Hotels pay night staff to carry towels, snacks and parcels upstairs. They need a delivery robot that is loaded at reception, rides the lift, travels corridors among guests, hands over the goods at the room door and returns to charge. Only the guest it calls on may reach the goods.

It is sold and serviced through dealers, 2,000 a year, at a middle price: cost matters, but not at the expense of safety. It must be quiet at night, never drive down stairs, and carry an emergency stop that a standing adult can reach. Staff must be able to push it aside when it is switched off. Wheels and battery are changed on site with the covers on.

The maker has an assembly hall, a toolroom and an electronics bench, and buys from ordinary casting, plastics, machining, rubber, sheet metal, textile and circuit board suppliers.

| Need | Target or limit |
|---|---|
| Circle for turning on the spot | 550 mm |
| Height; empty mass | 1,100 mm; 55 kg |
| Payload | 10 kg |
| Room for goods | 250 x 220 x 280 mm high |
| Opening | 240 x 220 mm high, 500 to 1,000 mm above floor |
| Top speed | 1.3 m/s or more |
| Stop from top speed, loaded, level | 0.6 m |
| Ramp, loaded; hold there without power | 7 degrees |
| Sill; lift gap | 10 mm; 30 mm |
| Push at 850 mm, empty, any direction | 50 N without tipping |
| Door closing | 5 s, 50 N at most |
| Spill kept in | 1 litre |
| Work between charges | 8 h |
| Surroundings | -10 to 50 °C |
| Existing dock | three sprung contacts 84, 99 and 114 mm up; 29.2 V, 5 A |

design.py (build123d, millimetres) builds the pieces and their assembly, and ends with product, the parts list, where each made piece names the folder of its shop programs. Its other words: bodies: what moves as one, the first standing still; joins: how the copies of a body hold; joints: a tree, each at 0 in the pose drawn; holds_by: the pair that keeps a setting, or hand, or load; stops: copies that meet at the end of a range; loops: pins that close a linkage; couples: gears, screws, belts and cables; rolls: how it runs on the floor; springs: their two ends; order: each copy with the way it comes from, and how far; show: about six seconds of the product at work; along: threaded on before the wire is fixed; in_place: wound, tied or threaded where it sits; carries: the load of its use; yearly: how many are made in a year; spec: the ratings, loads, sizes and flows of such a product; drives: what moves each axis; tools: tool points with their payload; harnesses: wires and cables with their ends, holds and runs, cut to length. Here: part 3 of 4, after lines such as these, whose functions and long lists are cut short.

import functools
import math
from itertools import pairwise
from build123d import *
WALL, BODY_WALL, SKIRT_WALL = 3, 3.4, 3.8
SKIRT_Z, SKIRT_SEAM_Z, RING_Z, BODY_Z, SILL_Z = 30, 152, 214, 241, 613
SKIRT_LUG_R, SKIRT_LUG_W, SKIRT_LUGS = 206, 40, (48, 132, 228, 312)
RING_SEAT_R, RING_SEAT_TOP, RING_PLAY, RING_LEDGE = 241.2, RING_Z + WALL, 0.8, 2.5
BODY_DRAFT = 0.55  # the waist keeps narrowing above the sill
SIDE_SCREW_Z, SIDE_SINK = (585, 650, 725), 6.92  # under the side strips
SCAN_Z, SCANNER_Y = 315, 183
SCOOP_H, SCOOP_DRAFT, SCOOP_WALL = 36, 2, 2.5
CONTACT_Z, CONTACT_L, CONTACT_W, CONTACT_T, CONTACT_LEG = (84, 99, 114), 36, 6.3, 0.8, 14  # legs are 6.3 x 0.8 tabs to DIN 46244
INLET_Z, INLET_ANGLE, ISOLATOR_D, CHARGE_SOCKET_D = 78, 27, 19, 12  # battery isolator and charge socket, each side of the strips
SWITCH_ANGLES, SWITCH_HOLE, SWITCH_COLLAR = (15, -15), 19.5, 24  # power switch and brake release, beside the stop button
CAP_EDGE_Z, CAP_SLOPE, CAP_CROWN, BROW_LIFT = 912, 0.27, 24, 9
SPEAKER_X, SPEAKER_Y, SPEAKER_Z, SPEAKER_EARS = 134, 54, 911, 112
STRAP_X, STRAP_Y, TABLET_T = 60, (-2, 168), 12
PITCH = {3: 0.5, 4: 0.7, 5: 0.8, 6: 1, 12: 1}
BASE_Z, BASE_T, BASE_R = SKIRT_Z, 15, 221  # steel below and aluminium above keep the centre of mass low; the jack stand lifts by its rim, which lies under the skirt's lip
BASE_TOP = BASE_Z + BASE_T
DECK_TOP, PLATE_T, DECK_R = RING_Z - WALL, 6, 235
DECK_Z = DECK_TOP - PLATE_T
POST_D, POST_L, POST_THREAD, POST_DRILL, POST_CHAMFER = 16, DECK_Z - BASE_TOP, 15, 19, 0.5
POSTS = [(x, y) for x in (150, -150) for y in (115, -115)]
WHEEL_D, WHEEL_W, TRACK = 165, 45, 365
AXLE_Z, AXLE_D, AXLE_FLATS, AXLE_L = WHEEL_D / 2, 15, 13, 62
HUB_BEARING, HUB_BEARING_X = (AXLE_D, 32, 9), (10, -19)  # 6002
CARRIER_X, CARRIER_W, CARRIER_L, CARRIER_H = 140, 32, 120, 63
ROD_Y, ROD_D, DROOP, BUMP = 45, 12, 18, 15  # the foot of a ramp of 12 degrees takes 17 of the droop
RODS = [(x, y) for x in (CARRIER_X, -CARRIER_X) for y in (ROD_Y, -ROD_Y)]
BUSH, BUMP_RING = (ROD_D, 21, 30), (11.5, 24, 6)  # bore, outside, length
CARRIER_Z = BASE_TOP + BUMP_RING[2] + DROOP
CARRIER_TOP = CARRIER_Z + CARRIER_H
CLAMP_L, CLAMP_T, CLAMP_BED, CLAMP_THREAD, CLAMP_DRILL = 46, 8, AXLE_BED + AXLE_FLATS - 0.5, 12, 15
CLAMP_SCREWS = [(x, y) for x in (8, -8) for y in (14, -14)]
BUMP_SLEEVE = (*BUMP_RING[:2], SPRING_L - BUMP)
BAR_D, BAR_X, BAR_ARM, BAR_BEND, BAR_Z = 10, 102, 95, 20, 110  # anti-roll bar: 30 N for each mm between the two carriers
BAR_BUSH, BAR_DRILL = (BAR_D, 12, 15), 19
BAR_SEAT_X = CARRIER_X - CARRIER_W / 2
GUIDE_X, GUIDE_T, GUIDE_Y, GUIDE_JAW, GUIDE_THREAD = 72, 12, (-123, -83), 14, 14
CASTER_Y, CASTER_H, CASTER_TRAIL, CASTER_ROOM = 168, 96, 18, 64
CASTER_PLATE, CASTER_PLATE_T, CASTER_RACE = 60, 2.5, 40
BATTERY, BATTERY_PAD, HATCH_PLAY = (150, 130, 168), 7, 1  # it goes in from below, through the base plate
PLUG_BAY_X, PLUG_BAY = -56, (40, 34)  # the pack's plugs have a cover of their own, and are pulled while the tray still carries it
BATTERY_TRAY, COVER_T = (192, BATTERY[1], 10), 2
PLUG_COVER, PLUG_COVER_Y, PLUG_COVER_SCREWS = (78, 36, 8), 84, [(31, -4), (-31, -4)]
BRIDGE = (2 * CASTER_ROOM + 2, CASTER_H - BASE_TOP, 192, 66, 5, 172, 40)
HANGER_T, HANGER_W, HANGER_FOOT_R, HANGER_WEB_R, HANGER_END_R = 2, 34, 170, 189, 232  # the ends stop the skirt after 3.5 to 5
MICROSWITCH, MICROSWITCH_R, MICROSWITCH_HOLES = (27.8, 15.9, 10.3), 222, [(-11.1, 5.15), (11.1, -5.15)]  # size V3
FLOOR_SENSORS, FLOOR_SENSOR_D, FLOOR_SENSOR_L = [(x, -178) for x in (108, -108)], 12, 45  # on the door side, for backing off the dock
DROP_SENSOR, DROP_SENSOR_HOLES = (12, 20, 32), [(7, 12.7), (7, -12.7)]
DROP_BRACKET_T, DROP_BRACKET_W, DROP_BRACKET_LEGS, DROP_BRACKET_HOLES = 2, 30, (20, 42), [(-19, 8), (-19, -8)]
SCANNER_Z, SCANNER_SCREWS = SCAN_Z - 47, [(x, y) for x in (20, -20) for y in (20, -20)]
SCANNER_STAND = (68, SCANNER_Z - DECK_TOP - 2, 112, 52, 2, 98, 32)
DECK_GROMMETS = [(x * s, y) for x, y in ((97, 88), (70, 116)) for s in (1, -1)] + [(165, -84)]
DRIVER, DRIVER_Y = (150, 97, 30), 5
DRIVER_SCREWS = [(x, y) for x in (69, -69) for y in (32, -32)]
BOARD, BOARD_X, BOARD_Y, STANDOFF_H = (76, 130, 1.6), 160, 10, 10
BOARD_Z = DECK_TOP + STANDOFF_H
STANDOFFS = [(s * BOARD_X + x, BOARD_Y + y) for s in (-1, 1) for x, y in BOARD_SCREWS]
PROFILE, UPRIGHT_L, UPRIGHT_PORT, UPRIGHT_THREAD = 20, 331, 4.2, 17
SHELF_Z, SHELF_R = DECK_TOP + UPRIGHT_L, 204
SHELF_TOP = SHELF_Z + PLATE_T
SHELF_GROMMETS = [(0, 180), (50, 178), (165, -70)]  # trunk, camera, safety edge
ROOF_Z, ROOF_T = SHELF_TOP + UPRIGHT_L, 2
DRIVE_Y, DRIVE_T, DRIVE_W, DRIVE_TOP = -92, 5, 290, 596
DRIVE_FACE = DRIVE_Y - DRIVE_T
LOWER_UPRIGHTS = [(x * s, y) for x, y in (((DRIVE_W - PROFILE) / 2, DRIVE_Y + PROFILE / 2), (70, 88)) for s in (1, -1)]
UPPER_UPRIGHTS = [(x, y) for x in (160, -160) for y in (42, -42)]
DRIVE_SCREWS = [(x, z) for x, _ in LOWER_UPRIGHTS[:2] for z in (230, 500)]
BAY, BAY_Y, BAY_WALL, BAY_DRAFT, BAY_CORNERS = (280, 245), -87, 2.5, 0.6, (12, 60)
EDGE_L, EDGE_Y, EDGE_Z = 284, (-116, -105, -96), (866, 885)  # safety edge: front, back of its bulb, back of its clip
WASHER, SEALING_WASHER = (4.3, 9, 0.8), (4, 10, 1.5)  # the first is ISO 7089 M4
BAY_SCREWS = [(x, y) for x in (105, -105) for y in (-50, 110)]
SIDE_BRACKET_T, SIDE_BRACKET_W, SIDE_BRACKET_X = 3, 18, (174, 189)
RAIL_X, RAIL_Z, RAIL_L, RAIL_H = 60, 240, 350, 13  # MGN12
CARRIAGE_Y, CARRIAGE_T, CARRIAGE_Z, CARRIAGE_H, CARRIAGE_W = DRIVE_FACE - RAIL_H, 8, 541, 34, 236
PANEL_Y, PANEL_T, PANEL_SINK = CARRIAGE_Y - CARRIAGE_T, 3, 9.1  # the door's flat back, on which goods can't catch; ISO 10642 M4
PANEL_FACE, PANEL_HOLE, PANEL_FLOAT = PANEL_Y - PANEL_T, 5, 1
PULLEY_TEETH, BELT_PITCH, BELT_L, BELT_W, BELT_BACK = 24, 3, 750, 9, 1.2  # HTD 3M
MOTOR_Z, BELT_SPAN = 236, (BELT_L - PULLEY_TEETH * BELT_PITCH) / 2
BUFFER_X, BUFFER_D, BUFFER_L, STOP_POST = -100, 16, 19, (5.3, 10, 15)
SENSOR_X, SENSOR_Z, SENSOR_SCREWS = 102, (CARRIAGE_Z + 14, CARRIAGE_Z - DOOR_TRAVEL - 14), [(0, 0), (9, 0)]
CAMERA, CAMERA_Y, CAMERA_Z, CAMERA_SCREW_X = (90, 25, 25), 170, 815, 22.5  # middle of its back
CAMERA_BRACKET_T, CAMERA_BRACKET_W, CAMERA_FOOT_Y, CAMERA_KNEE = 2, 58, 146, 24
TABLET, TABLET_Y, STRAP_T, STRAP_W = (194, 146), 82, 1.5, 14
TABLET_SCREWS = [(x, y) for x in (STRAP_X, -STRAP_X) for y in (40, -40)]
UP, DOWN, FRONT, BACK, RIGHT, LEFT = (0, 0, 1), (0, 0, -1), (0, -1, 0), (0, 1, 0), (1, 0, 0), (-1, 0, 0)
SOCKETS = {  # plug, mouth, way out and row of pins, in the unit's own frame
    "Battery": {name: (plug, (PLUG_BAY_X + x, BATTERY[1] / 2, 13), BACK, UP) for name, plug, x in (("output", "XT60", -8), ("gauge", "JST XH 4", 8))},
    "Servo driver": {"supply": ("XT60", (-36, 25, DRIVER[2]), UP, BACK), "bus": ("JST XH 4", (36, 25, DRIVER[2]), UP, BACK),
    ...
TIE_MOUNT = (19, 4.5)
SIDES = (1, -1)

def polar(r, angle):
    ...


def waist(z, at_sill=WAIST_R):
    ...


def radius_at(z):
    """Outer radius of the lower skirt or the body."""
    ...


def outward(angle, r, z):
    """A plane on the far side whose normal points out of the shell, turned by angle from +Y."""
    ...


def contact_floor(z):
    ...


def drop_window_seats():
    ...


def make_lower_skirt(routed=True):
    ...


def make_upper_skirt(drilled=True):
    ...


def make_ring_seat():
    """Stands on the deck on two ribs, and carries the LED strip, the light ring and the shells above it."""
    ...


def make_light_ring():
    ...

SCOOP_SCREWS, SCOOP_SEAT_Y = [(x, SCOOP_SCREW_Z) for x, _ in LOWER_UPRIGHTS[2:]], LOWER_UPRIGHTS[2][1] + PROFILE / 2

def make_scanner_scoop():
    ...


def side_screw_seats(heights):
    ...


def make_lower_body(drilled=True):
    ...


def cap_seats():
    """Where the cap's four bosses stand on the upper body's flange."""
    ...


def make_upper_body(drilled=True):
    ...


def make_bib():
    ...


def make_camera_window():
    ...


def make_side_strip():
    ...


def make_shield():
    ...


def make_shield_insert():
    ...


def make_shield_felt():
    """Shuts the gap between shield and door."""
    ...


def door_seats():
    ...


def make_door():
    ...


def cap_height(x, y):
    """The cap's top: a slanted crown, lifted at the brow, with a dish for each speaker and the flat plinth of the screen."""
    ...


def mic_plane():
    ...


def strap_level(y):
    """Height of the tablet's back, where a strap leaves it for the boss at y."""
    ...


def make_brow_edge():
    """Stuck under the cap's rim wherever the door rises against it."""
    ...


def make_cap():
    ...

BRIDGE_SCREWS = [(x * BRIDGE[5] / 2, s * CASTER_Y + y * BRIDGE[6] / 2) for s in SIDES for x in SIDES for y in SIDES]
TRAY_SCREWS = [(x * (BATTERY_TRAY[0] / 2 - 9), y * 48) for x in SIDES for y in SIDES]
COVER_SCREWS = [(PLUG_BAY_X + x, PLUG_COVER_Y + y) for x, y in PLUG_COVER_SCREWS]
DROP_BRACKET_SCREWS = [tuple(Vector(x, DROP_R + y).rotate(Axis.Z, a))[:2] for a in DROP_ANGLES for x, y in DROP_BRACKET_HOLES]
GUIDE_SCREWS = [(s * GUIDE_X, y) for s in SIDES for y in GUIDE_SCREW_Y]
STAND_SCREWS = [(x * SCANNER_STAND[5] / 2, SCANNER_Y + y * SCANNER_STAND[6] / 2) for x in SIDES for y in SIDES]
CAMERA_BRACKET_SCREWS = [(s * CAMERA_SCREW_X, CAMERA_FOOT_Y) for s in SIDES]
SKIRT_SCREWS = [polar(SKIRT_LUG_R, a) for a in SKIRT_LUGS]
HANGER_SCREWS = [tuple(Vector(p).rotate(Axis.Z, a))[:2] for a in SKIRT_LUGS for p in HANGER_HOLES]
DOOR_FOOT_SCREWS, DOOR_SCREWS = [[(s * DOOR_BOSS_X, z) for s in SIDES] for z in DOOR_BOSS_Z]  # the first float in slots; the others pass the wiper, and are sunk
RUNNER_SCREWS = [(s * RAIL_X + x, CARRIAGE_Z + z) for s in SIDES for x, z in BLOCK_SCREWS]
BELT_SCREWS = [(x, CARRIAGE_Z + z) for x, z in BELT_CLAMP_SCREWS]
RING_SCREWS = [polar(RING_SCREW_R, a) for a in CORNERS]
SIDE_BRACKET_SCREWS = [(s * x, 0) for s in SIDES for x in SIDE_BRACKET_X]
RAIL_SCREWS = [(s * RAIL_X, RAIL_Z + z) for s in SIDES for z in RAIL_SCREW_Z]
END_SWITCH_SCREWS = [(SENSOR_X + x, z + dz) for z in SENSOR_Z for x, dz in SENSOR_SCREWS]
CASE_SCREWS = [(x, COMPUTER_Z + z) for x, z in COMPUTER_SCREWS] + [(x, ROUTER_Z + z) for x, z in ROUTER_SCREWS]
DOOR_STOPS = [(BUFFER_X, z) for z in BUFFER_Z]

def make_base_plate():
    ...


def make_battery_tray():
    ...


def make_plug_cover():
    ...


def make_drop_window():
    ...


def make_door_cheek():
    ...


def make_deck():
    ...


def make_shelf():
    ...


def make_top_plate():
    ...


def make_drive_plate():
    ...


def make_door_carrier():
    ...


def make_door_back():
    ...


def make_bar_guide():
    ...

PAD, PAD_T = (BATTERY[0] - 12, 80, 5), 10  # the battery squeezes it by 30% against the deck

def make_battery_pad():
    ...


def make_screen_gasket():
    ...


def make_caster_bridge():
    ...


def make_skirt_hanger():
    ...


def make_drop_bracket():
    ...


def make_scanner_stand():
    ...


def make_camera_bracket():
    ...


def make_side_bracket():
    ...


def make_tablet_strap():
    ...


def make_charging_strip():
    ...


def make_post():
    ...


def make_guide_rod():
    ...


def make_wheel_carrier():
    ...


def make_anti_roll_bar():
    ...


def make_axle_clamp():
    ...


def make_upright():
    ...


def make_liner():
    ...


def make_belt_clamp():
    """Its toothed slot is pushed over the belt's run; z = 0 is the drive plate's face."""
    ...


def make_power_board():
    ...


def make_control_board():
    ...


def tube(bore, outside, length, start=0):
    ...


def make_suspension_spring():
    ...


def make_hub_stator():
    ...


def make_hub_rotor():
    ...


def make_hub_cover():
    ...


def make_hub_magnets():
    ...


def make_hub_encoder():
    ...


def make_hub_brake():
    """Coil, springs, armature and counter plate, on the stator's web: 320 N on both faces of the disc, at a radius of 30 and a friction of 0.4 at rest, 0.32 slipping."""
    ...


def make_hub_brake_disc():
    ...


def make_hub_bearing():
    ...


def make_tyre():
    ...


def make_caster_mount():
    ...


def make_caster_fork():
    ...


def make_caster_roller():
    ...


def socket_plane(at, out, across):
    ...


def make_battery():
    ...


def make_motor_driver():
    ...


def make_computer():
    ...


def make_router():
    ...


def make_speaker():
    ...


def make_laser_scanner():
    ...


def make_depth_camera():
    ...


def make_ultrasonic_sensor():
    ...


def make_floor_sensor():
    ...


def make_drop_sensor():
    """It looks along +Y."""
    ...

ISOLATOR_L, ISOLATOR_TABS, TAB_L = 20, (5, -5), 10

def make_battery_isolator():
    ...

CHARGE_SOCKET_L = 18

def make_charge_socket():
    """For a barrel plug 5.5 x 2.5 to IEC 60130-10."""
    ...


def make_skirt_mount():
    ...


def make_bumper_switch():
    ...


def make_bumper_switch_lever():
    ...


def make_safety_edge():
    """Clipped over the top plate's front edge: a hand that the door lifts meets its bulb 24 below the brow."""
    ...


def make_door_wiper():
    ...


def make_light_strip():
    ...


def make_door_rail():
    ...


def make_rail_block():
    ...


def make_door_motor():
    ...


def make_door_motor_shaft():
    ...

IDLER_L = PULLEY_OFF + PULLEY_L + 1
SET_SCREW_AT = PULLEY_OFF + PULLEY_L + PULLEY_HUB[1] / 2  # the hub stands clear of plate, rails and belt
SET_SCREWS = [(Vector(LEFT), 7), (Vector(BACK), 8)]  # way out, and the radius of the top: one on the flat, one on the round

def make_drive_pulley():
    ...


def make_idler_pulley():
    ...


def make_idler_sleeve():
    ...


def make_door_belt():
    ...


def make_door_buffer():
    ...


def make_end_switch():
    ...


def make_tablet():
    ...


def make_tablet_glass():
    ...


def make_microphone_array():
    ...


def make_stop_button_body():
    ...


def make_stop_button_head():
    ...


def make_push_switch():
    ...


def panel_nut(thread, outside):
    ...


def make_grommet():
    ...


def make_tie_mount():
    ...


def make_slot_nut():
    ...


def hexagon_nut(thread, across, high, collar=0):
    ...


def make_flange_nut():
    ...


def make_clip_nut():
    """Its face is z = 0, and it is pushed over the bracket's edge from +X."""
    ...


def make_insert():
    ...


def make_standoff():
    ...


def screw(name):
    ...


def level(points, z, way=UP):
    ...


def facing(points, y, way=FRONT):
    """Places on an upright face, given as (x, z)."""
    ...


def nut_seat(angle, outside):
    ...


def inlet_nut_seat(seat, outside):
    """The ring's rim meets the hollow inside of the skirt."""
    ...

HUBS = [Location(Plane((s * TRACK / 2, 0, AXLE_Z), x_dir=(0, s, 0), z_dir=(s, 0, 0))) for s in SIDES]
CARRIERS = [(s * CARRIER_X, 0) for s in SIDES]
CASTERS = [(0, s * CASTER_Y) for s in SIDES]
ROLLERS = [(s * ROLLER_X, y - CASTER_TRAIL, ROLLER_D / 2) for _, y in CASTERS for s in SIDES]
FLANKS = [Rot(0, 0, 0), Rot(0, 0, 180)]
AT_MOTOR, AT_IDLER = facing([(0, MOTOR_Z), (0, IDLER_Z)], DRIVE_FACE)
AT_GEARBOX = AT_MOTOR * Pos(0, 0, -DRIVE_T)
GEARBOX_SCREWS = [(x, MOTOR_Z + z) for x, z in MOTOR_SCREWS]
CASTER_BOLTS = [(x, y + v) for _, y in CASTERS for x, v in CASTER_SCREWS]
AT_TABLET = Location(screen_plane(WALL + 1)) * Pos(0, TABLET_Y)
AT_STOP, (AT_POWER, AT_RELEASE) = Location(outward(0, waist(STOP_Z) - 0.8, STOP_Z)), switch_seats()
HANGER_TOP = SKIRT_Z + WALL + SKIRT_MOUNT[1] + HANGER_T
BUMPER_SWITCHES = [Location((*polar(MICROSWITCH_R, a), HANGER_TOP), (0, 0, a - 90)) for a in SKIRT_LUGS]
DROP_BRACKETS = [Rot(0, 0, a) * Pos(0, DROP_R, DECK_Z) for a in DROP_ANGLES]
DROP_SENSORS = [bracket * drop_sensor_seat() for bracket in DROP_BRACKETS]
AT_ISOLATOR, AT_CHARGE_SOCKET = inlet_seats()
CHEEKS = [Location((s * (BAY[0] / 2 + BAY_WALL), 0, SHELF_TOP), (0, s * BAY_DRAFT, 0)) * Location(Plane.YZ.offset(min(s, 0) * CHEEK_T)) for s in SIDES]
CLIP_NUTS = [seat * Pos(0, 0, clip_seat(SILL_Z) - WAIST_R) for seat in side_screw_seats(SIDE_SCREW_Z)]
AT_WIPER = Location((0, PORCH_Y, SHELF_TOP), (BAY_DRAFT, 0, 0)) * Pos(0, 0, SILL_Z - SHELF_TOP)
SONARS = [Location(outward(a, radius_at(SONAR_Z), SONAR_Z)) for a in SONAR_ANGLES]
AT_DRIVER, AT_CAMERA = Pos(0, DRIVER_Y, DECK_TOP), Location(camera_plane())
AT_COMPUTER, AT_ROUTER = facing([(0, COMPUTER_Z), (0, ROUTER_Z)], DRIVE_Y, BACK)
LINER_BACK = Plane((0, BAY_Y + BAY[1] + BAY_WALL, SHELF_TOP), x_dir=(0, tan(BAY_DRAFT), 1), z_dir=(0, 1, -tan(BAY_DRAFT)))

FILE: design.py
TIE_MOUNTS = {name: (host, Plane(at, x_dir=along, z_dir=up)) for name, host, at, along, up in (
    ("supply", "Deck-1", (-96, 12, DECK_TOP), RIGHT, UP), ("scanner", "Deck-1", (-45, 66, DECK_TOP), RIGHT, UP),
    ("charge", "Deck-1", (-62, 175, DECK_Z), BACK, DOWN), ("ultrasonic", "Deck-1", (70, 165, DECK_Z), BACK, DOWN),
    ("bumper", "Deck-1", (-20, 140, DECK_Z), RIGHT, DOWN), ("far sensor", "Deck-1", (-28, 190, DECK_Z), RIGHT, DOWN), ("shelf", "Shelf-1", (-8, 138, SHELF_Z), BACK, DOWN),
    *[(f"{name} {side}", "Drive plate-1", (x, DRIVE_Y, z), RIGHT, BACK) for name, z in (("link", 275), ("motor", 298)) for side, x in (("left", -55), ("right", 65))],
    *[(f"{side} wheel", "Base plate-1", (s * 98, 85, BASE_TOP), BACK, UP) for side, s in (("right", 1), ("left", -1))],
    *[(f"rear {side}", "Deck-1", (s * 55, -135, DECK_Z), RIGHT, DOWN) for side, s in (("right", 1), ("left", -1))],
    ("rear lead", "Upright-1", (DRIVE_W / 2, LOWER_UPRIGHTS[0][1], 250), UP, RIGHT), ("camera shelf", "Shelf-1", (40, 120, SHELF_Z), FRONT, DOWN),
    *[(name, "Liner-1", LINER_BACK.from_local_coords(at), LINER_BACK.x_dir, LINER_BACK.z_dir) for name, at in (("trunk", (43, 0)), ("camera high", (195, 68)), ("camera low", (65, 56)))],
    ("battery", "Caster bridge-1", (-BRIDGE[0] / 2 - BRIDGE[4], 146, 80), BACK, LEFT))}
SCREWS = {
    "Caster screw": ("ISO7380 M6x16", level(CASTER_BOLTS, CASTER_H + BRIDGE[4])),
    "Bridge screw": ("ISO7380 M5x16", level(BRIDGE_SCREWS, BASE_TOP + BRIDGE[4])),
    "Base screw": ("ISO7380 M6x25", level(POSTS + RODS, BASE_Z, DOWN)),
    "Deck screw": ("ISO7380 M6x16", level(POSTS + RODS, DECK_TOP)),
    "Axle clamp screw": ("ISO7380 M5x16", level([(x + u, v) for x, _ in CARRIERS for u, v in CLAMP_SCREWS], AXLE_Z - AXLE_FLATS / 2 - CLAMP_T, DOWN)),  # tightened to 2 N m
    "Guide screw": ("ISO7380 M5x25", level(GUIDE_SCREWS, BASE_Z, DOWN)),
    "Tray screw": ("ISO7380 M5x10", level(TRAY_SCREWS, BASE_Z - COVER_T, DOWN)),
    "Cover screw": ("ISO7380 M5x10", level(COVER_SCREWS, BASE_Z - COVER_T, DOWN)),
    "Hanger screw": ("ISO7380 M5x10", level(HANGER_SCREWS, BASE_TOP + HANGER_T)),
    "Mount screw": ("ISO7380 M4x6", level(SKIRT_SCREWS, HANGER_TOP)),
    "Bumper switch screw": ("ISO4762 M3x18", [at * p for at in BUMPER_SWITCHES for p in level(MICROSWITCH_HOLES, MICROSWITCH[2])]),
    "Drop bracket screw": ("ISO7380 M4x8", level(DROP_BRACKET_SCREWS, DECK_Z - DROP_BRACKET_T, DOWN)),
    "Drop sensor screw": ("ISO4762 M3x18", [at * Location((DROP_SENSOR[0] / 2, y, z), (0, 90, 0)) for at in DROP_SENSORS for y, z in DROP_SENSOR_HOLES]),
    "Lower skirt screw": ("ISO7380 M4x8", level(SKIRT_SCREWS, SKIRT_Z - WASHER[2], DOWN)),
    "Ring seat screw": ("ISO7380 M4x12", level(RING_SCREWS, RING_SEAT_TOP)),
    "Upright screw": ("ISO7380 M5x16", level(LOWER_UPRIGHTS, DECK_Z, DOWN) + level(UPPER_UPRIGHTS, SHELF_Z, DOWN) + level(UPPER_UPRIGHTS, ROOF_Z + ROOF_T)),
    "Shelf screw": ("ISO10642 M5x16", level(LOWER_UPRIGHTS, SHELF_TOP - 0.05)),
    "Board screw": ("ISO4762 M3x6", level(STANDOFFS, BOARD_Z + BOARD[2])),
    "Driver screw": ("ISO7380 M4x10", level([(x, DRIVER_Y + y) for x, y in DRIVER_SCREWS], DECK_TOP + 4)),
    "Scanner screw": ("ISO4762 M3x6", level([(x, SCANNER_Y + y) for x, y in SCANNER_SCREWS], SCANNER_Z - SCANNER_STAND[4], DOWN)),

    "Stand screw": ("ISO7380 M4x8", level(STAND_SCREWS, DECK_TOP + SCANNER_STAND[4])),
    "Camera bracket screw": ("ISO7380 M3x6", level(CAMERA_BRACKET_SCREWS, ROOF_Z, DOWN)),
    "Camera screw": ("ISO7380 M3x5", [AT_CAMERA * p for p in level([(s * CAMERA_SCREW_X, 0) for s in SIDES], -CAMERA_BRACKET_T, DOWN)]),
    "Rail screw": ("ISO4762 M3x8", facing(RAIL_SCREWS, DRIVE_FACE - 3.5)),
    "Gearbox screw": ("ISO7380 M4x12", facing(GEARBOX_SCREWS, DRIVE_FACE - WASHER[2])),
    "Pulley set screw": ("ISO4026 M4x4", [AT_MOTOR * Location(Plane(way * r + (0, 0, SET_SCREW_AT), z_dir=way)) for way, r in SET_SCREWS]),
    "Idler screw": ("ISO7380 M5x20", [AT_IDLER * Pos(0, 0, IDLER_L)]),
    "Stop screw": ("ISO7380 M5x20", facing(DOOR_STOPS, DRIVE_FACE - STOP_POST[2])),
    "Scoop screw": ("ISO7380 M4x8", facing(SCOOP_SCREWS, SCOOP_SEAT_Y + SCOOP_WALL, BACK)),
    "End switch screw": ("ISO4762 M3x8", facing(END_SWITCH_SCREWS, DRIVE_FACE - 3)),
    "Case screw": ("ISO7380 M4x8", facing(CASE_SCREWS, DRIVE_Y + 4, BACK)),
    "Drive plate screw": ("ISO7380 M4x10", facing(DRIVE_SCREWS, DRIVE_FACE)),
    "Liner screw": ("ISO7380 M4x10", level(BAY_SCREWS, SHELF_TOP + BAY_WALL + SEALING_WASHER[2])),
    "Side bracket screw": ("ISO7380 M4x10", level(SIDE_BRACKET_SCREWS, SHELF_TOP + SIDE_BRACKET_T)),
    "Door screw": ("ISO10642 M4x10", facing(DOOR_SCREWS, PANEL_Y - 0.07, BACK)),
    "Door foot screw": ("ISO7380 M4x10", facing(DOOR_FOOT_SCREWS, PANEL_Y, BACK)),
    "Belt clamp screw": ("TAPPING 3.5x19", facing(BELT_SCREWS, PANEL_FACE)),
    "Block screw": ("ISO4762 M3x14", facing(RUNNER_SCREWS, PANEL_FACE)),
    "Side screw": ("ISO10642 M3x12", [p * Pos(0, 0, -0.1) for p in side_screw_seats(SIDE_SCREW_Z)]),
    "Tablet screw": ("ISO4762 M3x6", [AT_TABLET * p for p in level(TABLET_SCREWS, -TABLET_T - STRAP_T, DOWN)]),
    "Strap screw": ("TAPPING 3.5x9.5", [p for y in STRAP_Y for p in level([(s * STRAP_X, y) for s in SIDES], strap_level(y) - STRAP_T, DOWN)]),
    "Speaker screw": ("TAPPING 3.5x9.5", level([(s * SPEAKER_X, SPEAKER_Y + e * SPEAKER_EARS / 2) for s in SIDES for e in SIDES], SPEAKER_Z - 2, DOWN)),
    "Cap screw": ("ISO7380 M4x8", [Location((x, y, z - WALL), (180, 0, 0)) for x, y, z in cap_seats()]),
}


def copies(shape, places):
    return [place * shape for place in places]


def screws(name):
    return copies(screw(SCREWS[name][0]), SCREWS[name][1])


if __name__ == "__main__":
    assembly = Compound(children=[
        Pos(0, 0, BASE_Z) * make_base_plate(),  # Base plate-1
        *copies(make_post(), level(POSTS, BASE_TOP)),  # Post
        *copies(make_guide_rod(), level(RODS, BASE_TOP)),  # Guide rod
        *copies(tube(*BUMP_RING), level(RODS, BASE_TOP)),  # Bump ring
        *copies(tube(*BUMP_SLEEVE), level(RODS, CARRIER_TOP + BUMP)),  # Bump sleeve
        *copies(make_suspension_spring(), level(RODS, CARRIER_TOP)),  # Suspension spring
        *copies(make_wheel_carrier(), [turn * Location((CARRIER_X, 0, CARRIER_TOP), (180, 0, 0)) for turn in FLANKS]),  # Wheel carrier
        *copies(tube(BUSH[0] + 0.04, BUSH[1] - 0.04, BUSH[2]), level(RODS, CARRIER_Z) + level(RODS, CARRIER_TOP - BUSH[2])),  # Bush
        Pos(0, 0, BAR_Z) * make_anti_roll_bar(),  # Anti-roll bar-1
        *copies(tube(BAR_BUSH[0] + 0.08, BAR_BUSH[1] + 0.04, BAR_BUSH[2]), [turn * Location((BAR_SEAT_X, 0, BAR_Z), (0, 90, 0)) for turn in FLANKS]),  # Bar bush
        *copies(make_bar_guide(), [Location(Plane.YZ.offset(s * GUIDE_X - GUIDE_T / 2)) for s in SIDES]),  # Bar guide
        *copies(make_axle_clamp(), level(CARRIERS, AXLE_Z - AXLE_FLATS / 2, DOWN)),  # Axle clamp
        *copies(make_hub_stator(), HUBS),  # Hub motor stator
        *copies(make_hub_encoder(), HUBS),  # Hub motor encoder
        *copies(make_hub_brake(), HUBS),  # Hub brake
        *copies(make_hub_brake_disc(), HUBS),  # Hub brake disc
        *copies(make_hub_bearing(), [hub * Pos(0, 0, x) for hub in HUBS for x in HUB_BEARING_X]),  # Hub bearing
        *copies(make_hub_rotor(), HUBS),  # Hub motor rotor
        *copies(make_hub_magnets(), HUBS),  # Hub magnets
        *copies(make_hub_cover(), HUBS),  # Hub cover
        *copies(make_tyre(), HUBS),  # Tyre
        *copies(make_caster_bridge(), level(CASTERS, BASE_TOP)),  # Caster bridge
        *copies(make_caster_mount(), level(CASTERS, 0)),  # Caster mount
        *copies(make_caster_fork(), level(CASTERS, 0)),  # Caster fork
        *copies(make_caster_roller(), [Location(p, (0, 90, 0)) for p in ROLLERS]),  # Caster roller
        *copies(hexagon_nut(6, 10, 5.2, 1.8), level(CASTER_BOLTS, CASTER_H - CASTER_PLATE_T, DOWN)),  # Caster nut
        *copies(tube(*STOP_POST), facing(DOOR_STOPS, DRIVE_FACE)),  # Stop post
        Pos(0, 0, BASE_Z) * make_battery(),  # Battery-1
        Pos(0, 0, BASE_Z + BATTERY[2] + BATTERY_PAD - PAD_T) * make_battery_pad(),  # Battery pad-1
        Pos(0, 0, BASE_Z - COVER_T) * make_battery_tray(),  # Battery tray-1
        Pos(PLUG_BAY_X, PLUG_COVER_Y, BASE_Z - COVER_T) * make_plug_cover(),  # Plug cover-1
        *copies(make_skirt_hanger(), [Location((0, 0, BASE_TOP), (0, 0, a)) for a in SKIRT_LUGS]),  # Skirt hanger
        *copies(make_skirt_mount(), level(SKIRT_SCREWS, SKIRT_Z + WALL)),  # Skirt mount
        *copies(tube(*WASHER), level(SKIRT_SCREWS, SKIRT_Z, DOWN)),  # Skirt washer
        *copies(make_bumper_switch(), BUMPER_SWITCHES),  # Bumper switch
        *copies(make_bumper_switch_lever(), BUMPER_SWITCHES),  # Bumper switch lever
        *copies(make_flange_nut(), [at * p for at in BUMPER_SWITCHES for p in level(MICROSWITCH_HOLES[1:], -HANGER_T, DOWN)]),  # Bumper switch nut
        *copies(make_drop_bracket(), DROP_BRACKETS),  # Drop bracket
        *copies(make_drop_sensor(), DROP_SENSORS),  # Drop sensor
        *copies(make_floor_sensor(), level(FLOOR_SENSORS, BASE_Z)),  # Floor sensor
        *copies(hexagon_nut(FLOOR_SENSOR_D, 17, 4), level(FLOOR_SENSORS, BASE_TOP)),  # Floor sensor nut
        Location() * make_lower_skirt(),  # Lower skirt-1
        *copies(make_charging_strip(), [Location(outward(0, contact_floor(z), z)) for z in CONTACT_Z]),  # Charging strip
        *copies(make_ultrasonic_sensor(), SONARS),  # Ultrasonic sensor
        AT_ISOLATOR * make_battery_isolator(),  # Battery isolator-1
        AT_CHARGE_SOCKET * make_charge_socket(),  # Charge socket-1
        inlet_nut_seat(AT_CHARGE_SOCKET, 17) * panel_nut(CHARGE_SOCKET_D, 17),  # Charge socket nut-1
        Pos(0, 0, DECK_Z) * make_deck(),  # Deck-1
        *copies(make_grommet(), level(DECK_GROMMETS, DECK_Z) + level(SHELF_GROMMETS, SHELF_Z)),  # Grommet
        *copies(make_upright(), level(LOWER_UPRIGHTS, DECK_TOP) + level(UPPER_UPRIGHTS, SHELF_TOP)),  # Upright
        Location() * make_upper_skirt(),  # Upper skirt-1
        *copies(make_drop_window(), [seat * Pos(0, 0, -WALL - 0.3) for seat in drop_window_seats()]),  # Drop window
        Location() * make_ring_seat(),  # Ring seat-1
        Location() * make_light_strip(),  # LED strip-1
        Location() * make_light_ring(),  # Light ring-1
        *copies(make_standoff(), level(STANDOFFS, DECK_TOP)),  # Standoff
        Pos(-BOARD_X, BOARD_Y, BOARD_Z) * make_power_board(),  # Power board-1
        Pos(BOARD_X, BOARD_Y, BOARD_Z) * make_control_board(),  # Control board-1
        AT_DRIVER * make_motor_driver(),  # Servo driver-1
        Pos(0, SCANNER_Y, DECK_TOP) * make_scanner_stand(),  # Scanner stand-1
        Pos(0, SCANNER_Y, SCANNER_Z) * make_laser_scanner(),  # Laser scanner-1
        Rot(0, 0, 90) * make_camera_bracket(),  # Camera bracket-1
        AT_CAMERA * make_depth_camera(),  # Depth camera-1
        *copies(make_drive_plate(), facing([(0, 0)], DRIVE_Y)),  # Drive plate
        *copies(make_slot_nut(), facing(DRIVE_SCREWS, DRIVE_Y, BACK) + facing(SCOOP_SCREWS, SCOOP_SEAT_Y)),  # Slot nut
        *copies(make_door_rail(), facing([(s * RAIL_X, RAIL_Z) for s in SIDES], DRIVE_FACE)),  # Door rail
        *copies(make_rail_block(), facing([(s * RAIL_X, CARRIAGE_Z) for s in SIDES], DRIVE_FACE)),  # Rail block
        *copies(tube(*WASHER), facing(GEARBOX_SCREWS, DRIVE_FACE)),  # Gearbox washer
        AT_GEARBOX * make_door_motor(),  # Door motor-1
        AT_GEARBOX * make_door_motor_shaft(),  # Door motor shaft-1
        AT_MOTOR * make_drive_pulley(),  # Drive pulley-1
        AT_IDLER * make_idler_sleeve(),  # Idler sleeve-1
        AT_IDLER * make_idler_pulley(),  # Idler pulley-1
        AT_MOTOR * make_door_belt(),  # Door belt-1
        *copies(make_door_buffer(), facing(DOOR_STOPS, DRIVE_FACE)),  # Door buffer
        *copies(make_end_switch(), facing([(SENSOR_X, z) for z in SENSOR_Z], DRIVE_FACE)),  # End switch
        AT_COMPUTER * make_computer(),  # Computer-1
        AT_ROUTER * make_router(),  # Router-1
        *copies(make_door_carrier(), facing([(0, 0)], CARRIAGE_Y)),  # Door carrier
        *copies(make_belt_clamp(), facing([(0, CARRIAGE_Z)], DRIVE_FACE)),  # Belt clamp
        *copies(make_door_back(), facing([(0, 0)], PANEL_Y)),  # Door back
        Location() * make_door(),  # Door-1
        *copies(make_insert(), door_seats() + [Pos(*p) for p in cap_seats()]),  # Insert
        Pos(0, 0, SHELF_Z) * make_shelf(),  # Shelf-1
        Pos(0, 0, SHELF_TOP) * make_liner(),  # Liner-1
        *copies(make_door_cheek(), CHEEKS),  # Door cheek
        *copies(tube(*SEALING_WASHER), level(BAY_SCREWS, SHELF_TOP + BAY_WALL)),  # Liner washer
        Pos(0, 0, ROOF_Z) * make_top_plate(),  # Top plate-1
        Location() * make_safety_edge(),  # Safety edge-1
        AT_WIPER * make_door_wiper(),  # Door wiper-1
        *copies(make_side_bracket(), [Pos(0, 0, SHELF_TOP) * turn for turn in FLANKS]),  # Side bracket
        *copies(make_clip_nut(), CLIP_NUTS),  # Clip nut
        Location() * make_lower_body(),  # Lower body-1
        Location() * make_shield(),  # Shield-1
        Location() * make_shield_insert(),  # Shield insert-1
        Location() * make_shield_felt(),  # Shield felt-1
        Location() * make_scanner_scoop(),  # Scanner scoop-1
        Location() * make_upper_body(),  # Upper body-1
        Location() * make_bib(),  # Bib-1
        Location() * make_camera_window(),  # Camera window-1
        *copies(make_side_strip(), FLANKS),  # Side strip
        AT_STOP * make_stop_button_body(),  # Emergency stop button body-1
        AT_STOP * make_stop_button_head(),  # Emergency stop button head-1
        nut_seat(0, 29) * panel_nut(22, 29),  # Stop nut-1
        AT_POWER * make_push_switch(),  # Power switch-1
        AT_RELEASE * make_push_switch(),  # Brake release button-1
        *copies(panel_nut(19, 25), [nut_seat(a, 25) * Rot(-BODY_DRAFT, 0, 0) for a in SWITCH_ANGLES] + [inlet_nut_seat(AT_ISOLATOR, 25)]),  # Switch nut
        Location() * make_cap(),  # Cap-1
        Location() * make_brow_edge(),  # Brow safety edge-1
        AT_TABLET * make_screen_gasket(),  # Screen gasket-1
        AT_TABLET * make_tablet(),  # Tablet-1
        AT_TABLET * make_tablet_glass(),  # Tablet screen-1
        *copies(make_tablet_strap(), [Location((s * STRAP_X, 0, 0), (0, 0, 90)) for s in SIDES]),  # Tablet strap
        *copies(make_speaker(), [Location((s * SPEAKER_X, SPEAKER_Y, SPEAKER_Z), (180, 0, 90)) for s in SIDES]),  # Speaker
        Location(mic_plane()) * make_microphone_array(),  # Microphone array-1
        *copies(make_tie_mount(), [Location(seat) for _, seat in TIE_MOUNTS.values()]),  # Tie mount
        *screws("Caster screw"),  # Caster screw
        *screws("Bridge screw"),  # Bridge screw
        *screws("Base screw"),  # Base screw
        *screws("Deck screw"),  # Deck screw
        *screws("Axle clamp screw"),  # Axle clamp screw
        *screws("Guide screw"),  # Guide screw
        *screws("Tray screw"),  # Tray screw
        *screws("Cover screw"),  # Cover screw
        *screws("Hanger screw"),  # Hanger screw
        *screws("Mount screw"),  # Mount screw
        *screws("Bumper switch screw"),  # Bumper switch screw
        *screws("Lower skirt screw"),  # Lower skirt screw
        *screws("Drop bracket screw"),  # Drop bracket screw
        *screws("Drop sensor screw"),  # Drop sensor screw
        *screws("Ring seat screw"),  # Ring seat screw
        *screws("Upright screw"),  # Upright screw
        *screws("Shelf screw"),  # Shelf screw
        *screws("Board screw"),  # Board screw
        *screws("Driver screw"),  # Driver screw
        *screws("Scanner screw"),  # Scanner screw
        *screws("Stand screw"),  # Stand screw
        *screws("Camera bracket screw"),  # Camera bracket screw
        *screws("Camera screw"),  # Camera screw
        *screws("Rail screw"),  # Rail screw
        *screws("Gearbox screw"),  # Gearbox screw
        *screws("Pulley set screw"),  # Pulley set screw
        *screws("Idler screw"),  # Idler screw
        *screws("Stop screw"),  # Stop screw
        *screws("Scoop screw"),  # Scoop screw
        *screws("End switch screw"),  # End switch screw
        *screws("Case screw"),  # Case screw
        *screws("Drive plate screw"),  # Drive plate screw
        *screws("Liner screw"),  # Liner screw
        *screws("Side bracket screw"),  # Side bracket screw
        *screws("Door screw"),  # Door screw
        *screws("Door foot screw"),  # Door foot screw
        *screws("Belt clamp screw"),  # Belt clamp screw
        *screws("Block screw"),  # Block screw
        *screws("Side screw"),  # Side screw
        *screws("Tablet screw"),  # Tablet screw
        *screws("Strap screw"),  # Strap screw
        *screws("Speaker screw"),  # Speaker screw
        *screws("Cap screw"),  # Cap screw
    ])


# ---------------------------------------------------------------- product
def made(name, material, finish, **more):
    return {name: {"folder": name.lower().replace(" ", "_").replace("-", "_"), "material": material, "finish": finish, **more}}


def bought(what, material, finish, grams, **more):
    return {"bought": what, "material": material, "finish": finish, "grams": grams, **more}


def tapped(d, places, start, end, male=False, pitch=None):
    return [{"male": male, "d": d, "pitch": pitch or PITCH[d], "from": [x, y, start], "to": [x, y, end]} for x, y in places]


def some(name, *numbers):
    return [f"{name}-{k}" for k in numbers]


def row(name, first, last):
    return some(name, *range(first, last + 1))


def put(names, way=None, travel=30):
    return {"put": [names] if isinstance(names, str) else names, **({"from": list(way), "travel": travel} if way else {})}


def drive_in(name, way):
    return put(row(name, 1, len(SCREWS[name][1])), way)


def hub_fixed(k):
    return [f"Hub motor stator-{k}", f"Hub motor encoder-{k}", f"Hub brake-{k}"]


def hub_turning(k):
    return [f"{name}-{k}" for name in ("Hub motor rotor", "Hub magnets", "Hub cover", "Hub brake disc", "Tyre")] + some("Hub bearing", 2 * k - 1, 2 * k)


def wheel_module(k):
    low, high = (2 * k - 1, 2 * k), (2 * k + 3, 2 * k + 4)
    return {"group": f"wheel module {k}", "steps": [
        put(f"Wheel carrier-{k}"), put(some("Bush", *low), DOWN, 40), put(some("Bush", *high), UP, 40), put(f"Bar bush-{k}", (-SIDES[k - 1], 0, 0)),
        put(some("Guide rod", *low), UP, 140), put(some("Bump sleeve", *low), UP, 70), put(some("Bump ring", *low), DOWN, 60)]}


def fit_wheel(k):
    """From below, through the base plate, as it is changed in service."""
    return [put(hub_fixed(k) + hub_turning(k), DOWN, 170), put(f"Axle clamp-{k}", DOWN, 100), put(row("Axle clamp screw", 4 * k - 3, 4 * k), DOWN, 100)]


def fit_isolator():
    """Its nut goes in over the lower skirt's rim."""
    out = AT_ISOLATOR.z_axis.direction
    return [put("Battery isolator-1", out, 40), {"put": ["Switch nut-3"], "path": [list(out * -28), [0, 0, 40], [-50, -35, 55], [-60, 60, 0]]}]


def hanger_module(k):
    return {"group": f"hanger {k}", "steps": [
        put(f"Skirt hanger-{k}"), put([f"Bumper switch-{k}", f"Bumper switch lever-{k}"], UP), put(some("Bumper switch screw", 2 * k - 1, 2 * k), UP), put(f"Bumper switch nut-{k}", DOWN),
        put(f"Skirt mount-{k}", DOWN), put(f"Mount screw-{k}", UP)]}


def drop_module(k):
    side = DROP_BRACKETS[k - 1].x_axis.direction
    return {"group": f"drop sensor {k}", "steps": [put(f"Drop bracket-{k}"), put(f"Drop sensor-{k}", side), put(some("Drop sensor screw", 2 * k - 1, 2 * k), side)]}


def caster_module(k):
    return {"group": f"caster {k}", "steps": [
        put([f"Caster mount-{k}", f"Caster fork-{k}", *some("Caster roller", 2 * k - 1, 2 * k)]),
        put(row("Caster nut", 4 * k - 3, 4 * k - 2), RIGHT), put(row("Caster nut", 4 * k - 1, 4 * k), LEFT), put(f"Caster bridge-{k}", UP, 50), put(row("Caster screw", 4 * k - 3, 4 * k), UP)]}


STEEL, ALLOY, WHITE = "mild steel S235", "aluminium 5052-H32", "#f4f2ee paint"
AXIS = [(0, 0)]
HUB_MOTOR = "brushless hub servo motor 6.5 inch, 24 V 150 W, 6 N m, with Hall sensors, 1024-line encoder and spring-applied two-face brake 7.5 N m holding and 6 slipping, 6 W"
CASTER = "twin-wheel swivel castor 75, plate 60 x 60, trail 18, polyurethane wheels without hood, 60 kg"
RAIL = "profile rail and carriage miniature 12, long, 350 long, 3.72 kN"
DOOR_MOTOR = "worm gear motor 24 V 100 rpm, 0.65 N m, 58 x 40, shaft 8 x 27, with encoder and suppression capacitors"
IDLER = "idler pulley HTD 3M, 24 teeth, on two ball bearings, bore 5"
STOP = "emergency stop button 22 mm, short body, 30 mm head, twist release, 2 NC, 30 V DC 3 A"
BUMPER_SWITCH = "sealed lever microswitch V3 with leads, lever 26 mm, 30 V 0.1 A, gold contacts, NC"
PANEL = "8 inch Android panel computer 12 V 7 W, with Wi-Fi and 2 x 3 W amplifier"
WHEELS = ((1, "right"), (2, "left"))
DOOR_PER_DEGREE = PULLEY_TEETH * BELT_PITCH / 360

# ---------------------------------------------------------------- wiring
# rails     battery 25.6 V -> isolator in the skirt -> fuse 15 A -> two relays in series, with a precharge across the second -> servo driver (XT60, AWG14)
#           from that fuse, fuse 3 A -> power switch -> self-holding transistor -> 24 V for the converters and, behind a 0.2 A fuse, end switches, drop and floor sensors
#           from that 24 V, both contacts of the stop button -> 24 V SAFE, 1.1 A: both relay coils, the door bridge, the brakes
#           12 V A, 2 A: computer, and by USB the depth camera; 12 V B, 2 A: scanner, router, tablet
#           5 V, 2 A, on the control board: its chips, LED strip, ultrasonic sensors; dock or charge socket 29.2 V, 5 A -> diodes, fuse 7.5 A -> battery
# gauge     the pack counts its charge and reports it on the CAN bus; at a tenth the controller switches the robot off, and at 21 V the transistor drops by itself;
#           the power switch or the dock starts it again
# motors    hub motors, with Hall sensors and encoders: servo driver, by the wheel leads, which part at plugs beside the battery hatch; they brake with their rated torque at most
#           door motor and its encoder: bridge on the control board, by the door motor lead; its limit of 0.58 A shuts the door with about 35 N, the last 30 at 20 mm/s
# brakes    spring-applied, 0.25 A each: high-side switch on the control board, by board link and wheel leads; they hold 182 N, 1.4 x the loaded robot on 12 degrees;
#           the release button lifts them while it is held, also with the robot stopped or off, and with a dead pack from the charge socket
# sensors   scanner: computer, by Ethernet; end switches, both safety edges, ultrasonic sensors, bumper switches, drop and floor sensors: control board; microphones: tablet
#           the camera finds stairs and overhangs, and the drop sensors back it up at full speed, capped at 1.3 m/s, and at 1 near stairs and on ramps; it backs at 0.1 m/s, on the floor sensors and the rear bumper switches
# stop      the stop button takes 24 V SAFE away, by head loom and trunk: wheels and door lose their power, and the brakes fall in;
#           only a pressed safety edge then feeds the door bridge, for opening alone; the control board reads the motor rail, and so finds a welded relay at each start
COLOURS = {"GND": "black", "PACK": "red", "BAT": "red", "VM": "red", "CHG": "red", "U": "yellow", "V": "green", "W": "blue", "CANH": "yellow", "CANL": "green"}
SIGNAL_COLOURS = ("white", "brown", "orange", "grey", "violet", "blue", "yellow", "green")
HEAD_NETS, CAN_NETS = "SW_IN SW_OUT +24V STOP_MID STOP_MID +24V_SAFE +12V_B GND SW_IN BRAKE EDGE_IN GND", "CANH CANL GND"
NECK = (0, SHELF_GROMMETS[0][1] - 4, SHELF_TOP + 95)


def power(ref):
    return {"board": "Power board-1", "ref": ref, "keyed": f"label {ref}"}


def control(ref):
    return {"board": "Control board-1", "ref": ref, "keyed": f"label {ref}"}


def socket(unit, name, place, k=1):
    plug, *seat = SOCKETS[unit][name]
    mouth = Plane(place * Location(socket_plane(*seat)))
    return {"on": f"{unit}-{k}", "by": plug, "at": list(mouth.origin), "out": list(mouth.z_dir), "row": list(mouth.x_dir), "keyed": f"label {name} {k}"}


def end(copy, at, out, across, by="lead", **more):
    return {"on": copy, "by": by, "at": list(at), "out": list(out), "row": list(across), **more}


def on_upright(k, side, z, off=3, aside=(0, 0, 0)):
    x, y = (LOWER_UPRIGHTS + UPPER_UPRIGHTS)[k - 1]
    return {"tie": f"Upright-{k}", "at": list(Vector(x, y, z) + Vector(side) * (PROFILE / 2 + off) + aside), "along": UP}


def on_mount(name, off=2.5):
    seat = TIE_MOUNTS[name][1]
    return {"tie": tie_mounts(name)[0], "at": list(seat.offset(TIE_MOUNT[1] + off).origin), "along": list(seat.x_dir)}


def tie_mounts(*names):
    return some("Tie mount", *[list(TIE_MOUNTS).index(name) + 1 for name in names])


def colour(net, pin):
    return "red" if net[0] == "+" else COLOURS.get(net, SIGNAL_COLOURS[pin % len(SIGNAL_COLOURS)])


def wires(nets, size, amps, first="a", second="b", shift=0):
    """Pin for pin from one end to another; the first end's pins start after shift."""
    return [[net, f"{first}.{pin + shift}", f"{second}.{pin}", f"{size} {colour(net, pin)}", amps] for pin, net in enumerate(nets.split(), 1) if net != "-"]


def cable(kind, d, nets="", amps=0.1, first="a", second="b"):
    cores = [[net, str(pin), str(pin), colour(net, pin), amps] for pin, net in enumerate(nets.split(), 1)]
    return [{"kind": kind, "d": d, "from": first, "to": second, **({"cores": cores} if cores else {"amps": amps})}]


def lead(name, after, first, way, second, cover=None, **conductors):
    """A harness without branches; its way lists free lengths, points and holds."""
    holds = {f"hold {k}": step for k, step in enumerate(way) if isinstance(step, dict)}
    via = ["a", *[f"hold {k}" if isinstance(step, dict) else step for k, step in enumerate(way)], "b"]
    return {"name": name, "after": after, "ends": {"a": first, "b": second}, "holds": holds, "runs": [{"via": via, **({"cover": cover} if cover else {})}], **conductors}

def wheel_leads(k, side):
    """Phases, brake and feedback leave the hollow axle, loop to the base plate with slack for the suspension, and go on from two plugs."""
    s, name = SIDES[k - 1], f"{side.title()} wheel"
    phases, feedback = [end(f"Hub motor stator-{k}", (s * (TRACK / 2 - AXLE_L), y, AXLE_Z), (-s, 0, 0), UP, pitch=2.4) for y in (-2.5, 3.2)]
    power_plug, feedback_plug = [{"by": plug, "at": (s * x, y, 122), "row": BACK} for plug, x, y in (("Mini-Fit 2x3", 94, 113), ("Micro-Fit 2x4", 111, 115))]
    sensing = ("7x0.08 screened flex cable", 3.6, "+5V GND HALL_U HALL_V HALL_W ENC_A ENC_B", 0.05)
    return [{"name": f"{name} lead", "after": f"Axle clamp screw-{4 * k}",
             "ends": {"phases": phases, "feedback": feedback, "power plug": {**power_plug, "out": DOWN, "mates": f"{name} phases.a"},
                      "feedback plug": {**feedback_plug, "out": DOWN, "mates": f"{name} feedback.a"}},
             "holds": {"base": on_mount(f"{side} wheel", 4)},
             "runs": [{"via": ["phases", 120, (s * 88, 25, 80), "base", 75, "power plug"], "cover": "sleeve"}, ["feedback", 110, (s * 96, 30, 80), "base", 80, "feedback plug"]],
             "wires": wires("U V W", "AWG18 silicone", 7, "phases", "power plug") + wires("- - - BRAKE GND", "AWG24 silicone", 0.25, "phases", "power plug"),
             "cables": cable(*sensing, "feedback", "feedback plug")},
            {"name": f"{name} phases", "after": BOARDS_FITTED,
             "ends": {"a": {**power_plug, "out": UP, "mates": f"{name} lead.power plug"}, "b": socket("Servo driver", f"{side} phases", AT_DRIVER), "brake": (control("J10"), power("J9"))[k - 1]},
             "holds": {"upright": on_upright(k + 2, (s, 0, 0), 240, aside=(0, -4, 0))},
             "runs": [{"via": ["a", 120, (s * 92, 84, 208), "upright", 145, (s * 72, 50, 280), "b"], "cover": "sleeve"}, ["upright", 105, (s * 108, 70, 272), "brake"]],
             "wires": wires("U V W", "AWG18 silicone", 7) + wires("BRAKE GND", "AWG24 silicone", 0.25, "a", "brake", 3)},
            lead(f"{name} feedback", BOARDS_FITTED, {**feedback_plug, "out": UP, "mates": f"{name} lead.feedback plug"},
                 [135, (s * 95, 92, 208), on_upright(k + 2, (s, 0, 0), 250, 2, aside=(0, 4, 0)), 185, (s * 74, 38, 304)], socket("Servo driver", f"{side} feedback", AT_DRIVER), cables=cable(*sensing))]


def end_switch_lead(k, way):
    s = SIDES[k - 1]
    return lead(f"End switch lead {k}", DRIVE_FITTED, end(f"End switch-{k}", (SENSOR_X + 4, DRIVE_FACE - 5, SENSOR_Z[k - 1] - 9 * s), (0, 0, -s), RIGHT), way, control(f"J{k + 2}"),
                cables=cable("3x0.14 cable", 3, f"+24V_END {('SHUT', 'OPEN')[k - 1]}_IN GND", 0.02))


def bumper_switch_end(k):
    switch = Plane(BUMPER_SWITCHES[k - 1])
    return end(f"Bumper switch-{k}", switch.from_local_coords((0, -MICROSWITCH[1] / 2, 7)), -switch.y_dir, switch.x_dir, pitch=3)


def on_post(k):
    x, y = POSTS[k - 1]
    return {"tie": f"Post-{k}", "at": [x, y + math.copysign(POST_D / 2 + 1.8, y), 135], "along": UP}


def bumper_lead(k, side, way, holds):
    """A bumper switch and the drop sensor above it share a plug; a broken wire reads as a hit or a drop."""
    s, sensor = SIDES[k - 1], Plane(DROP_SENSORS[k - 1])
    return {"name": f"{side.title()} bumper lead", "after": BOARDS_FITTED,
            "ends": {"a": control(f"J{k + 10}"), "switch": bumper_switch_end(k),
                     "drop": end(f"Drop sensor-{k}", sensor.from_local_coords((0, -5, -DROP_SENSOR[2] / 2)), -sensor.z_dir, sensor.x_dir, pitch=1.3)},
            "holds": {"post": on_post(2 * k - 1), **holds},
            "runs": [["drop", 150, (s * 115, 152, 112), "post"], ["switch", 94, (s * 128, 138, 88), "post"], {"via": ["post", *way, "a"], "cover": "braid"}],
            "wires": wires(f"+24V_END FLOOR{k}_IN GND", "AWG26", 0.03, "a", "drop") + wires(f"BUMP{k}_IN GND", "AWG26", 0.01, "a", "switch", 3)}


def isolator_tab(x):
    back = Plane(AT_ISOLATOR)
    return end("Battery isolator-1", back.from_local_coords((x, 0, 6 - ISOLATOR_L - TAB_L)), -back.z_dir, back.y_dir, "spade 6.3", after=SKIRT_FITTED)


def strip_leg(k, s):
    z = CONTACT_Z[k - 1]
    return end(f"Charging strip-{k}", (s * (CONTACT_L - CONTACT_T) / 2, contact_floor(z) - CONTACT_LEG + 6, z), FRONT, UP, "spade 6.3")


def pack_socket(name):
    return {**socket("Battery", name, Pos(0, 0, BASE_Z)), "after": "Tray screw-4"}


def on_cap(x, y):
    return {"by": "tape", "on": "Cap-1", "at": [x, y, cap_height(x, y) - WALL - 2], "along": (0, 1, CAP_SLOPE)}


def on_shell(angle, z, along=UP):
    return {"by": "tape", "on": "Upper body-1", "at": [*polar(waist(z) - BODY_WALL - 3.5, 90 + angle), z], "along": along}


def switch_tags(copy, seat, depth, across, pitch):
    """Solder tags of a switch in the upper body, whose wires leave upward."""
    back = Plane(seat)
    return end(copy, back.from_local_coords((0, across / 2, -depth)), UP, back.x_dir, "solder", pitch=pitch)


def speaker_lead(k, side):
    s = SIDES[k - 1]
    return lead(f"{side.title()} speaker lead", "Speaker screw-4", end(f"Speaker-{k}", (s * (SPEAKER_X - 14), SPEAKER_Y, SPEAKER_Z - 8), (-s, 0, 0), BACK, pitch=1.5), [55],
                socket("Tablet", f"{side} speaker", AT_TABLET), "twisted", wires=wires("SPK_P SPK_N", "AWG26", 0.5))


BOARDS_FITTED, DRIVE_FITTED, SKIRT_FITTED, ROOF_FITTED = "Driver screw-4", "Drive plate screw-4", "Lower skirt screw-4", "Upright screw-12"
SCANNER_LEADS = [end("Laser scanner-1", (s * 10, SCANNER_Y - 25, SCANNER_Z + 10), FRONT, RIGHT) for s in SIDES]
HARNESSES = [
    {"name": "Battery lead", "after": BOARDS_FITTED,
     "ends": {"pack": pack_socket("output"), "in": isolator_tab(ISOLATOR_TABS[0]), "out": isolator_tab(ISOLATOR_TABS[1]), "board": power("J1")},
     "holds": {"upright": on_upright(4, BACK, 258, 4, aside=(-5, 0, 0)), "bridge": on_mount("battery")},  # ahead of the fuse, it is kept off the caster bridge's edge
     "runs": [["pack", 85, (-66, 93, 54), (-77, 125, 78), "bridge", 50, (-85, 166, 72), "in"], ["pack", 235, (-64, 91, 58), (-72, 108, 130), (-76, 114, 205), "upright", 120, (-110, 85, 284), "board"],
              ["out", 205, (-78, 150, 125), (-75, 119, 205), "upright"]],
     "wires": [[net, first, second, f"AWG14 silicone {COLOURS[net]}", 12] for net, first, second in (("GND", "pack.1", "board.1"), ("PACK", "pack.2", "in.1"), ("BAT", "out.1", "board.2"))]},
    lead("Battery bus", BOARDS_FITTED, pack_socket("gauge"), [245, (-48, 88, 56), (-56, 104, 130), (-65, 111, 205), on_upright(4, RIGHT, 250, 2), 125, (-30, 62, 285)],
         socket("Servo driver", "bus out", AT_DRIVER), "twisted", wires=wires(CAN_NETS, "AWG26", 0.05)),
    lead("Drive supply lead", BOARDS_FITTED, power("J2"), [145, (-160, 35, 272), (-125, 14, 245), on_mount("supply", 4), 115, (-70, 16, 250), (-50, 24, 276)], socket("Servo driver", "supply", AT_DRIVER), wires=wires("GND VM", "AWG14 silicone", 10)),
    *[harness for k, side in WHEELS for harness in wheel_leads(k, side)],
    lead("Driver bus", BOARDS_FITTED, control("J7"), [120, (85, 30, 262)], socket("Servo driver", "bus", AT_DRIVER), "twisted", wires=wires(CAN_NETS, "AWG26", 0.05)),
    lead("Computer bus", DRIVE_FITTED, control("J8"), [130, (105, 55, 290), on_upright(3, FRONT, 330, 2), 145], socket("Computer", "bus", AT_COMPUTER), "twisted", wires=wires(CAN_NETS, "AWG24", 0.05)),
    lead("Board link", DRIVE_FITTED, power("J8"), [145, (-130, -50, 272), on_mount("link left"), 122, on_mount("link right"), 122, (118, -52, 272)], control("J1"), "braid",
         wires=wires("+24V GND +24V_SAFE BRAKE K1_LOW K2_LOW DOCK_SENSE VM_SENSE LATCH EDGE_IN", "AWG22", 1.2)),
    lead("Computer supply", DRIVE_FITTED, power("J4"), [110, on_upright(2, BACK, 325), 85], socket("Computer", "supply", AT_COMPUTER), "twisted", wires=wires("+12V_A GND", "AWG22", 1.3)),
    lead("Router supply", DRIVE_FITTED, power("J6"), [145, (-150, -50, 300), on_upright(2, LEFT, 350), 125, on_upright(2, BACK, 450), 70], socket("Router", "supply", AT_ROUTER), "twisted",
         wires=wires("+12V_B GND", "AWG22", 0.35)),
    lead("Scanner supply", DRIVE_FITTED, SCANNER_LEADS[1], [135, (-10, 100, 250), on_mount("scanner"), 150, (-95, 48, 236), (-114, 12, 262)], power("J5"), cables=cable("2x0.25 cable", 3.2, "+12V_B GND", 0.3)),
    lead("Scanner network", DRIVE_FITTED, SCANNER_LEADS[0], [115, on_upright(3, LEFT, 322), 150], socket("Computer", "scanner", AT_COMPUTER), cables=cable("Cat6 slim patch cable", 3.8)),
    lead("Router network", DRIVE_FITTED, socket("Computer", "router", AT_COMPUTER), [115, (-20, 0, 480)], socket("Router", "network", AT_ROUTER), cables=cable("Cat6 slim patch cable", 3.8)),
    lead("Door motor lead", DRIVE_FITTED, end("Door motor-1", (-97, DRIVE_Y + 16.5, MOTOR_Z + 15.75), UP, RIGHT, pitch=1.5),
         [74, on_mount("motor left"), 122, on_mount("motor right"), 145, (112, -45, 295)], control("J2"), "braid", wires=wires("MOTOR_B MOTOR_A - +3V3 GND ENC_A ENC_B", "AWG24", 0.6)),
    end_switch_lead(1, [120, (106, -101, 505), (110, -82, 475), on_upright(1, LEFT, 440, 2), 125, on_upright(1, BACK, 345, 2), 150, (175, -25, 290)]),
    end_switch_lead(2, [138, (106, -99, 315), (110, -78, 336), (126, -66, 330), on_upright(1, BACK, 306, 2), 115, (165, -48, 268)]),
    lead("Camera cable", ROOF_FITTED, socket("Depth camera", "data", AT_CAMERA),
         [108, (90, 172, 788), on_mount("camera high"), 133, on_mount("camera low"), 140, (*SHELF_GROMMETS[1], SHELF_Z), (46, 158, 520), on_mount("camera shelf"), 190],
         socket("Computer", "camera", AT_COMPUTER), cables=cable("USB cable", 4, amps=0.7)),
    lead("Safety edge lead", ROOF_FITTED, end("Safety edge-1", (EDGE_L / 2, EDGE_Y[2] - 4, EDGE_Z[1] - 1.5), RIGHT, BACK),
         [148, (162, -88, 868), on_upright(6, FRONT, 772, 1.5), 148, on_upright(6, FRONT, 625, 1.5), 150, (*SHELF_GROMMETS[2], SHELF_Z), on_upright(1, RIGHT, 485, 1.5), 150,
          on_upright(1, RIGHT, 336, 1.5), 130], control("J13"), cables=cable("2x0.14 cable", 2.8, "EDGE_IN GND", 0.01)),
    bumper_lead(1, "right", [175, (110, 122, 175), (76, 114, 205), "upright", 140], {"upright": on_upright(3, BACK, 244, 2, aside=(6, 0, 0))}),
    bumper_lead(2, "left", [170, (-115, 145, 180), "deck", 135, (45, 122, 190), (64, 114, 208), "upright", 175, (52, 92, 262), (70, 66, 275)],
                {"deck": on_mount("bumper", 2), "upright": on_upright(3, BACK, 234, 2, aside=(-6, 0, 0))}),
    {"name": "Rear sensor lead", "after": BOARDS_FITTED,  # its two bumper switches lie in series
     "ends": {"a": control("J14"), **{f"switch {k}": bumper_switch_end(5 - k) for k in (1, 2)},
              **{f"floor {k}": end(f"Floor sensor-{k}", (*at, BASE_Z + FLOOR_SENSOR_L), UP, RIGHT, pitch=1.3) for k, at in enumerate(FLOOR_SENSORS, 1)}},
     "holds": {"post 1": on_post(2), "post 2": on_post(4), "right": on_mount("rear right", 2), "left": on_mount("rear left", 2), "upright": on_mount("rear lead", 2)},
     "runs": [*[run for k, s in enumerate(SIDES, 1) for run in ([f"floor {k}", 108, f"post {k}"], [f"switch {k}", 94, (s * 128, -138, 88), f"post {k}"])],
              {"via": ["post 2", 135, (-115, -132, 190), "left", 114, "right", 170, (110, -135, 150), (135, -128, 108), "post 1", 140, (160, -88, 206), "upright", 150, (172, -40, 285), "a"], "cover": "braid"}],
     "wires": [*[w for k in (1, 2) for w in wires(f"+24V_END FLOOR{k + 2}_IN GND", "AWG26", 0.02, "a", f"floor {k}", 3 * k - 3)],
               *[[net, first, second, f"AWG26 {colour(net, 7)}", 0.01] for net, first, second in (("BUMP3_IN", "a.7", "switch 1.1"), ("BUMP3_MID", "switch 1.2", "switch 2.1"), ("GND", "switch 2.2", "a.8"))]]},
    {"name": "Charge socket lead", "after": "Charge socket nut-1",  # to the free legs of the outer strips
     "ends": {"a": end("Charge socket-1", (AT_CHARGE_SOCKET * Pos(0, 0, -CHARGE_SOCKET_L)).position, -AT_CHARGE_SOCKET.z_axis.direction, AT_CHARGE_SOCKET.y_axis.direction, "solder", pitch=5),
              **{f"strip {k}": strip_leg(k, 1) for k in (1, 3)}},
     "holds": {"skirt": {"by": "tape", "on": "Lower skirt-1", "at": [*polar(radius_at(110) - SKIRT_WALL - 2.5, 73), 110], "along": (*polar(1, 163), 0)}},
     "runs": [["a", 70, (98, 200, 100), "skirt"], *[["skirt", 80, (32, 208, z), f"strip {k}"] for k, z in ((1, 94), (3, 114))]],
     "wires": [[net, f"a.{pin}", f"strip {k}.1", f"AWG18 {COLOURS[net]}", 5] for pin, k, net in ((1, 1, "CHG"), (2, 3, "GND"))]},
